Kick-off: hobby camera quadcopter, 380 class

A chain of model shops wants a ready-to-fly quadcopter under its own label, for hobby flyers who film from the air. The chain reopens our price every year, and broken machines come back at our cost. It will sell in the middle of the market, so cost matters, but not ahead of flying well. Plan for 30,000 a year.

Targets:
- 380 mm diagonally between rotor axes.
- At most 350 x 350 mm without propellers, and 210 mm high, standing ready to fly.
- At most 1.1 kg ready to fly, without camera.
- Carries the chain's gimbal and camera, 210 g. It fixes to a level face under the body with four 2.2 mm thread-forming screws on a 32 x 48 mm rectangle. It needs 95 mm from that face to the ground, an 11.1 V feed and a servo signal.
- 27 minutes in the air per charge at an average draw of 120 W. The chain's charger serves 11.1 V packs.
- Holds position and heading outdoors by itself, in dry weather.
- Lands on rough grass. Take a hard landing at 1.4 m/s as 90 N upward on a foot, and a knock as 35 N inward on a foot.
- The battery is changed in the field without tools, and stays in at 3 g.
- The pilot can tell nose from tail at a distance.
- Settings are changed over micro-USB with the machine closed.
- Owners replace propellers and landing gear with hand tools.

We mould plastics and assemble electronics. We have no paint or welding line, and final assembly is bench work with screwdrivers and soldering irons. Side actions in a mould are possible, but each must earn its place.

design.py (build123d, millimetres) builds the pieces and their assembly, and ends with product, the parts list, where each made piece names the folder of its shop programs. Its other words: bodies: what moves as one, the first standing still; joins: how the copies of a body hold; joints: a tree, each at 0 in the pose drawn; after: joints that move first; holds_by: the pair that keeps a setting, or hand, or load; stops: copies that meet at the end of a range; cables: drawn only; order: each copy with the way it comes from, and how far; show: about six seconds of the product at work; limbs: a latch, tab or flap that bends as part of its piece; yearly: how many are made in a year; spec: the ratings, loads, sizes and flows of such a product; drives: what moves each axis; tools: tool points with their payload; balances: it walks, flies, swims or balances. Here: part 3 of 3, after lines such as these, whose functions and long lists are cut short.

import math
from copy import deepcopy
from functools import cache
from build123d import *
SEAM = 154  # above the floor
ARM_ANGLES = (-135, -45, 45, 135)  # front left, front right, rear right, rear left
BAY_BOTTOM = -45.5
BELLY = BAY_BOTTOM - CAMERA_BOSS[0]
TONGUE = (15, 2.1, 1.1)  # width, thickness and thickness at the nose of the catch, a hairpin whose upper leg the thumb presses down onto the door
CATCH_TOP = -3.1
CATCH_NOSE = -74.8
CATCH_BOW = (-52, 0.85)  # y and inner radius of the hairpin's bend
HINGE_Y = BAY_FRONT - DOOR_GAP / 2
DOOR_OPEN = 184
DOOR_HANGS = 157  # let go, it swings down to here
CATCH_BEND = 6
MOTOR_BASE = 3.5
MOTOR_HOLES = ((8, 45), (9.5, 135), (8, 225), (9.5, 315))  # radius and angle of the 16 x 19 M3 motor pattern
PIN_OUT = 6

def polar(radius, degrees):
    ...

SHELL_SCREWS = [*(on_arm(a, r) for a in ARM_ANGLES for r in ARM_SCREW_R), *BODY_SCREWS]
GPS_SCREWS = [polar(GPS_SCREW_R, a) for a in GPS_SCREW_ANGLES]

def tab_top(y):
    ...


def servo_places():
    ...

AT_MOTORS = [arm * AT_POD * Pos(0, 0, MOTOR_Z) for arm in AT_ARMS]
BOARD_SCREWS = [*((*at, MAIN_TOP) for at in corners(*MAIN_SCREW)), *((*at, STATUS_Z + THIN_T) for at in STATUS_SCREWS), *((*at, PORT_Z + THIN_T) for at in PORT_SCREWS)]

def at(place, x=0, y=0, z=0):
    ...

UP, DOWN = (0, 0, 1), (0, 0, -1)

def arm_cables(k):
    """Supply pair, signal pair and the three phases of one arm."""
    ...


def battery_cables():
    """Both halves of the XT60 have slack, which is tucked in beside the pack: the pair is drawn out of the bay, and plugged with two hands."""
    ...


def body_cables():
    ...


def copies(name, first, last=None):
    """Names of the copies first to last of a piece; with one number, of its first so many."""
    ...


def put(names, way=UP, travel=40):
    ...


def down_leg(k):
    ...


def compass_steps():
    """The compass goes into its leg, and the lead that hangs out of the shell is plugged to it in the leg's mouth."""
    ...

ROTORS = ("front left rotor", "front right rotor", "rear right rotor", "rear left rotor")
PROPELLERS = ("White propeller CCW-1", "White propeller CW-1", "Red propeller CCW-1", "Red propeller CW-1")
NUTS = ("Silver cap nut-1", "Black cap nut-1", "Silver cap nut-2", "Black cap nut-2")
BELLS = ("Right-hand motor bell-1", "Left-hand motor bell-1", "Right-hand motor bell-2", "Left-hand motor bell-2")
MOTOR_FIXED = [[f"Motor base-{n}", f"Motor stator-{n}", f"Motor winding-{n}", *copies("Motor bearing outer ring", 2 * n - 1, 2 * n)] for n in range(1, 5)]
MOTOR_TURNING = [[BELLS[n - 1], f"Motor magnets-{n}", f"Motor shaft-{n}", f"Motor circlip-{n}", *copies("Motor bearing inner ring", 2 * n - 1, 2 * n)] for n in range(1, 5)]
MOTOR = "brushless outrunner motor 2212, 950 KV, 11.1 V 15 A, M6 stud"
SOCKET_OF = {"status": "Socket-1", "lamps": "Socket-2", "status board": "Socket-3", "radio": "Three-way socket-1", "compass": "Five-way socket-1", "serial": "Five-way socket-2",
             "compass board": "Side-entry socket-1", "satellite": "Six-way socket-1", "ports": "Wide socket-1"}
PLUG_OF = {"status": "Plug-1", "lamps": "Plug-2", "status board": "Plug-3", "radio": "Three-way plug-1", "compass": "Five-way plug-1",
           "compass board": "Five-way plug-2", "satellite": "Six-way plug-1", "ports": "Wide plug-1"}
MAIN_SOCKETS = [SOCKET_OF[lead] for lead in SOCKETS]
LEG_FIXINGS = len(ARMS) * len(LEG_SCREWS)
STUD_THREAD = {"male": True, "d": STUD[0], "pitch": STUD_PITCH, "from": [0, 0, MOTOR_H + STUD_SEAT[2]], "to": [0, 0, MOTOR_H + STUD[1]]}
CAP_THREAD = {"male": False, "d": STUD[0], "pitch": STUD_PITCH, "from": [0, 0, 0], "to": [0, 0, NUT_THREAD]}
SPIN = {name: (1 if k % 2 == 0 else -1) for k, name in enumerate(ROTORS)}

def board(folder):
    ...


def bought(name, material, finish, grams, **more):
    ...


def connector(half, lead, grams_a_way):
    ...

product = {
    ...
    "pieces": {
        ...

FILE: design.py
        "Black cap nut": {"folder": "cap_nut_left", "material": "aluminium 6061-T6", "finish": "black anodised", "threads": [{**CAP_THREAD, "left": True}]},
        "Main board": board("main_board"),
        "Speed controller": board("speed_controller"),
        "Flight controller": board("flight_controller"),
        "Radio board": board("radio_board"),
        "Status board": board("status_board"),
        "Port board": board("port_board"),
        "Compass board": board("compass_board"),
        "Shield foil": {"folder": "shield_foil", "material": "copper", "finish": "copper"},
        "Radio pad": {"folder": "radio_pad", "material": "foam", "finish": "black rubber"},
        "Battery cushion": {"folder": "battery_cushion", "material": "foam", "finish": "black rubber"},
        "Motor base": bought(MOTOR, "aluminium", "black anodised", 6.5, threads=[{"male": False, "d": 3, "pitch": 0.5, "from": [*polar(*hole), 0], "to": [*polar(*hole), MOTOR_BASE]} for hole in MOTOR_HOLES]),
        "Motor stator": bought(MOTOR, "electrical steel", "steel", 12.5),
        "Motor winding": bought(MOTOR, "copper", "copper", 9),
        "Motor bearing outer ring": bought(MOTOR, "bearing steel", "steel", 0.7),
        "Motor bearing inner ring": bought(MOTOR, "bearing steel", "steel", 0.3),
        "Motor shaft": bought(MOTOR, "hardened steel", "steel", 2.9),
        "Motor circlip": bought(MOTOR, "spring steel", "blackened steel", 0.1),
        "Motor magnets": bought(MOTOR, "neodymium", "nickel", 7),
        "Right-hand motor bell": bought(MOTOR, "aluminium and steel", "black anodised", 15, threads=[STUD_THREAD]),
        "Left-hand motor bell": bought(MOTOR, "aluminium and steel", "black anodised", 15, threads=[{**STUD_THREAD, "left": True}]),
        "Battery": bought("lithium polymer battery pack 3S, 11.1 V, 5400 mAh, 20C, with balance lead", "pouch cells in shrink sleeve", "#2050b0 plastic", 321),
        "Battery plug": bought("XT60 plug, female, 60 A", "nylon and brass", "yellow plastic", 3.5),
        "Balance plug": bought("balance plug, 4 ways, 2.5 mm pitch, 3 A", "nylon", "white plastic", 0.4),
        "Power plug": bought("XT60 plug, male, 60 A", "nylon and brass", "yellow plastic", 3.5),
        "Satellite receiver": bought("GPS receiver module 5 V 0.3 W with 25 mm patch aerial", "FR4", "green plastic", 8),
        "Satellite patch": bought("GPS receiver module 5 V 0.3 W with 25 mm patch aerial", "ceramic", "#c9a88a plastic", 9),
        "Capacitor": bought("electrolytic capacitor 220 uF 25 V, low ESR, 8 x 11", "aluminium", "black plastic", 0.9),
        "Three-way socket": connector("socket", "radio", 0.035),
        "Three-way plug": connector("plug", "radio", 0.025),
        "Socket": connector("socket", "status", 0.035),
        "Plug": connector("plug", "status", 0.025),
        "Five-way socket": connector("socket", "compass", 0.035),
        "Side-entry socket": connector("socket, side entry", "compass", 0.035),
        "Five-way plug": connector("plug", "compass", 0.025),
        "Six-way socket": connector("socket", "satellite", 0.035),
        "Six-way plug": connector("plug", "satellite", 0.025),
        "Wide socket": connector("socket", "ports", 0.035),
        "Wide plug": connector("plug", "ports", 0.025),
        "Servo header bar": bought("pin header 1x3, 2.54 mm pitch, angled", "pbt, glass-filled", "black plastic", 0.06),
        "Servo header pins": bought("pin header 1x3, 2.54 mm pitch, angled", "brass, gold flash", "gold", 0.16),
        "Servo plug": bought("servo plug, 3 ways, 2.54 mm pitch", "pbt", "black plastic", 0.4),
        "Stack header bar": bought("board stacking pin header 1x14, 2 mm pitch, pin 3 left out", "pbt, glass-filled", "black plastic", 0.25),
        "Stack header pins": bought("board stacking pin header 1x14, 2 mm pitch, pin 3 left out", "brass, gold flash", "gold", 0.35),
        "Channel header bar": bought("pin header 3x6, 2.54 mm pitch, straight", "pbt, glass-filled", "black plastic", 0.45),
        "Channel header pins": bought("pin header 3x6, 2.54 mm pitch, straight", "brass, gold flash", "gold", 0.75),
        "Lamp LED": {"bought": "LED 5", "finish": "clear"},
        "Shell screw": {"bought": "TAPPING 2.2x6.5", "finish": "blackened steel"},
        "Board screw": {"bought": "TAPPING 2.2x6.5"},
        "Dome screw": {"bought": "TAPPING 2.2x6.5"},
        "Foot screw": {"bought": "TAPPING 2.9x9.5"},
        "Motor screw": {"bought": "ISO7380 M3x6", "finish": "blackened steel"},  # with a nylon locking patch, as liquid thread locker crazes ABS
        "Leg screw": bought("flanged button head screw M2.5x8, flange 6, with locking patch", "steel", "blackened steel", 0.45,
                            threads=[{"male": True, "d": 2.5, "pitch": 0.45, "from": [0, 0, 0], "to": [0, 0, -8]}]),  # 0.15 N m: 15 MPa under its head
        "Leg insert": {"bought": "INSERT M2.5x4"},
        "Hinge pin": bought("knurled hinge pin 2 x 14", "steel", "nickel", 0.35),
    },
    "bodies": {
        "frame": ["Lower shell-1"],
        **{name: [*MOTOR_TURNING[k], PROPELLERS[k], NUTS[k]] for k, name in enumerate(ROTORS)},
        "door": ["Battery door-1", "Battery cushion-1"],
    },
    "joins": [
        *[[name, "Lower shell-1", "press"] for name in copies("Leg insert", LEG_FIXINGS)],  # knurled and melted in; their screws draw them against the floor under them
        *[[name, "Lower shell-1", "press"] for name in copies("Hinge pin", 2)],
        *[[f"{name}-{n}", f"Lamp cup-{n}", "glue"] for name in ("Lamp LED", "Lamp lens") for n in (1, 2)],
        ["Compass board-1", "Leg-1", "glue"],
        *[[f"Capacitor-{n}", f"Speed controller-{n}", "solder"] for n in range(1, 5)],
        *[[name, "Main board-1", "solder"] for name in [*MAIN_SOCKETS, *copies("Stack header pins", 2), *copies("Servo header pins", 4)]],
        [SOCKET_OF["status board"], "Status board-1", "solder"],
        [SOCKET_OF["compass board"], "Compass board-1", "solder"],
        *[[name, "Flight controller-1", "solder"] for name in copies("Stack header pins", 2)],
        ["Channel header pins-1", "Radio board-1", "solder"],
        ["Channel header pins-1", "Channel header bar-1", "press"],
        *[[f"Servo plug-{n}", f"Servo header pins-{n}", "press"] for n in range(1, 5)],
        *[[name, SOCKET_OF[lead], "press"] for lead, name in PLUG_OF.items()],
        ["Power plug-1", "Battery plug-1", "press"],
        # Foam and foil are self-adhesive.
        ["Radio pad-1", "Main board-1", "glue"],
        ["Radio board-1", "Radio pad-1", "glue"],
        ["Battery cushion-1", "Battery door-1", "glue"],
        ["Shield foil-1", "Upper shell-1", "glue"],
        ["Shield foil-1", "Satellite receiver-1", "glue"],
    ],
    "joints": [
        *[{"name": name, "type": "hinge", "on": "frame", "moves": name, "at": list(at(AT_MOTORS[k])), "axis": [0, 0, 1]} for k, name in enumerate(ROTORS)],
        {"name": "door", "type": "hinge", "on": "frame", "moves": "door", "at": [0, HINGE_Y, SEAM + BAY_BOTTOM], "axis": [1, 0, 0], "range": [0, DOOR_OPEN],
         "after": {"catch": CATCH_BEND}, "holds_by": ["Battery door-1", "Lower shell-1"]},  # the catch holds it only when shut; open, it swings freely
    ],
    "limbs": [{"name": "catch", "of": "Battery door-1", "box": [[-TONGUE[0] / 2 - 0.4, CATCH_NOSE - 1, CATCH_TOP - 3.2], [TONGUE[0] / 2 + 0.4, CATCH_BOW[0], CATCH_TOP + 2]],
               "at": [0, CATCH_BOW[0], SEAM + tab_top(CATCH_BOW[0]) + 2 * CATCH_BOW[1] + TONGUE[1] / 2], "axis": [1, 0, 0], "range": [0, CATCH_BEND]}],
    "stops": [{"joint": "door", "at": DOOR_OPEN, "between": ["Battery door-1", "Lower shell-1"]}],
    # 950 rpm a volt: 0.010 N m an ampere over the 0.5 A that it takes unloaded, 10 A lasting, 15 A peak, 10,545 rpm unloaded on 11.1 V.
    # A propeller asks 0.03 N m in hover (5,000 rpm, 2.4 N) and 0.12 N m at full throttle on a fresh pack (9,800 rpm, 9 N).
    "drives": [{"joint": name, "by": [f"Motor stator-{k + 1}", BELLS[k]], "rated": 0.095, "peak": 0.145, "speed": 63270} for k, name in enumerate(ROTORS)],
    "tools": [{"on": "Lower shell-1", "at": [0, 0, SEAM + BELLY], "payload_kg": 0.21}],  # the optional gimbal and camera
    "balances": True,
    # Rails:
    #   VBAT 11.1 V, 8 A in hover (11 A with a camera), 50 A at full throttle: battery, XT60, 14 AWG pair, an 80 A fuse on the main board. From there an 18 AWG pair to each speed controller (15 A peak), which also feeds its arm's light.
    #   Ports, 11.1 V 1.5 A: a 2 A fuse on the main board guards their lead, which has two wires a pole. On the port board a 1 A fuse guards the gimbal outlet,
    #     and a step-down converter of its own, which limits its current, gives the servo outlet 5 V 1 A: a fault outside never reaches the flight electronics.
    #   +5V 0.4 A from the main board's step-down converter: flight controller, radio, satellite receiver, front lamps, status light.
    #   +3V3 0.15 A from the flight controller's regulator: processor, inertial sensor, barometer, log memory, compass.
    # Each motor: three phase wires from the speed controller in its arm, which commutates from the back voltage (no encoder, no brake) and takes its pulses by a twisted pair from a corner header.
    #   All speed controllers and windings are alike: black, yellow, red on phases A, B, C turn a rotor anticlockwise, and yellow, black, red clockwise.
    # Satellite receiver, compass, status light and ports: a lead each to a keyed socket on the main board. Radio: three wires to the main board, and a coaxial aerial.
    # Firmware is loaded through the boards' test pads, and is no part of this design.
    # Stop: the handset disarms the motors through the flight controller; pulling the XT60 cuts everything.
    # The pack has no cut-off of its own, which would drop the aircraft: the flight controller reads its voltage and lands, and each speed controller reads it too. It is charged outside, by its balance lead.
    "cables": [*(lead for k in range(4) for lead in arm_cables(k)), *battery_cables(), *body_cables()],
    "order": [
        {"put": ["Lower shell-1"]},
        put(copies("Leg insert", LEG_FIXINGS)),
        put([*copies("Arm lens", 4), "Status window-1"]),
        *[put(MOTOR_FIXED[k] + MOTOR_TURNING[k]) for k in range(4)],
        put(copies("Motor screw", 16), DOWN, 20),
        *[step for n in range(1, 5) for step in (
            {"group": f"speed controller {n}", "steps": [{"put": [f"Speed controller-{n}"]}, put(f"Capacitor-{n}")]}, put(f"@speed controller {n}"))],
        {"group": "status light", "steps": [{"put": ["Status board-1"]}, put(SOCKET_OF["status board"])]},
        put("@status light"),
        put("Port board-1"),
        put("Bay roof-1"),
        {"group": "flight controller", "steps": [{"put": ["Flight controller-1"]}, *[put([f"Stack header bar-{n}", f"Stack header pins-{n}"], DOWN) for n in (1, 2)]]},
        {"group": "main board", "steps": [
            {"put": ["Main board-1"]},
            put(MAIN_SOCKETS),
            *[put([f"Servo header bar-{n}", f"Servo header pins-{n}"]) for n in range(1, 5)],
            put("@flight controller")]},
        put("@main board"),
        put(copies("Board screw", len(BOARD_SCREWS))),
        *[put(f"Servo plug-{k + 1}", (*polar(1, turn), 0), PIN_OUT + 1) for k, (_, _, turn) in enumerate(servo_places())],
        put("Radio pad-1"),
        {"group": "radio", "steps": [{"put": ["Radio board-1"]}, put(["Channel header bar-1", "Channel header pins-1"])]},
        put("@radio"),
        put([name for lead, name in PLUG_OF.items() if lead != "compass board"]),
        *[step for n in (1, 2) for step in (
            {"group": f"lamp {n}", "steps": [{"put": [f"Lamp cup-{n}"]}, put(f"Lamp LED-{n}", (0, 1, 0), 15), put(f"Lamp lens-{n}", (0, -1, 0), 15)]}, put(f"@lamp {n}"))],
        {"group": "upper shell", "steps": [
            {"put": ["Upper shell-1"]}, put(["Satellite receiver-1", "Satellite patch-1"], DOWN), put(copies("Dome screw", len(GPS_SCREWS)), DOWN), put("Shield foil-1", DOWN)]},
        put("@upper shell", UP, 60),
        put(copies("Shell screw", len(SHELL_SCREWS)), DOWN, 50),
        # The legs stand under four of the shell's screws: they go on last, and come off first.
        *[step for k in range(4) for step in (
            {"group": f"leg {k + 1}", "steps": [{"put": [f"Leg-{k + 1}"]}, put(f"Foot-{k + 1}", down_leg(k), 20), put(f"Foot screw-{k + 1}", down_leg(k), 25),
                                                *(compass_steps() if k == 0 else [])]},
            put(f"@leg {k + 1}", DOWN))],
        put(copies("Leg screw", LEG_FIXINGS), DOWN, 20),
        put("Battery-1", (0, -1, 0), 125),
        put(["Battery plug-1", "Balance plug-1"], (0, -1, 0), 20),
        put("Power plug-1", (1, 0, 0), 10),  # it hangs on the main board's lead from the start, and is only plugged in here
        {"group": "door", "steps": [{"put": ["Battery door-1"]}, put("Battery cushion-1", (0, 1, 0), 20)]},
        put("@door", (0, -1, 0), 30),
        put("Hinge pin-1", (-1, 0, 0), 25),
        put("Hinge pin-2", (1, 0, 0), 25),
        put(list(PROPELLERS)),
        put(list(NUTS)),
    ],
    "show": [
        {"move": {"catch": CATCH_BEND}, "seconds": 0.2},
        {"move": {"door": DOOR_HANGS}, "seconds": 0.7},
        {"move": {"door": 0}, "seconds": 0.7},
        {"move": {"catch": 0}, "seconds": 0.2},
        {"light": True, "seconds": 0.4},
        {"move": {name: 360 * way for name, way in SPIN.items()}, "seconds": 1},
        {"move": {name: 3600 * way for name, way in SPIN.items()}, "seconds": 3, "steady": True},
    ],
    "spec": {
        "grams": 970,  # ready to fly, without camera
        "volts": 11.1,
        "watts": 120,
        "run_hours": 0.45,
        "size": [None, None, 210],
        "loads": [
            {"on": "Motor base-1", "newtons": 9, "way": list(UP)},  # full thrust
            {"on": "Foot-1", "newtons": 35, "way": [*polar(-1, ARM_ANGLES[0]), 0]},  # a knock
            {"on": "Foot-2", "newtons": 90, "way": list(UP)},  # its share of a landing at 1.4 m/s
            {"on": "Battery-1", "newtons": 10, "way": [0, -1, 0]},  # 3 g against the door
        ],
    },
}
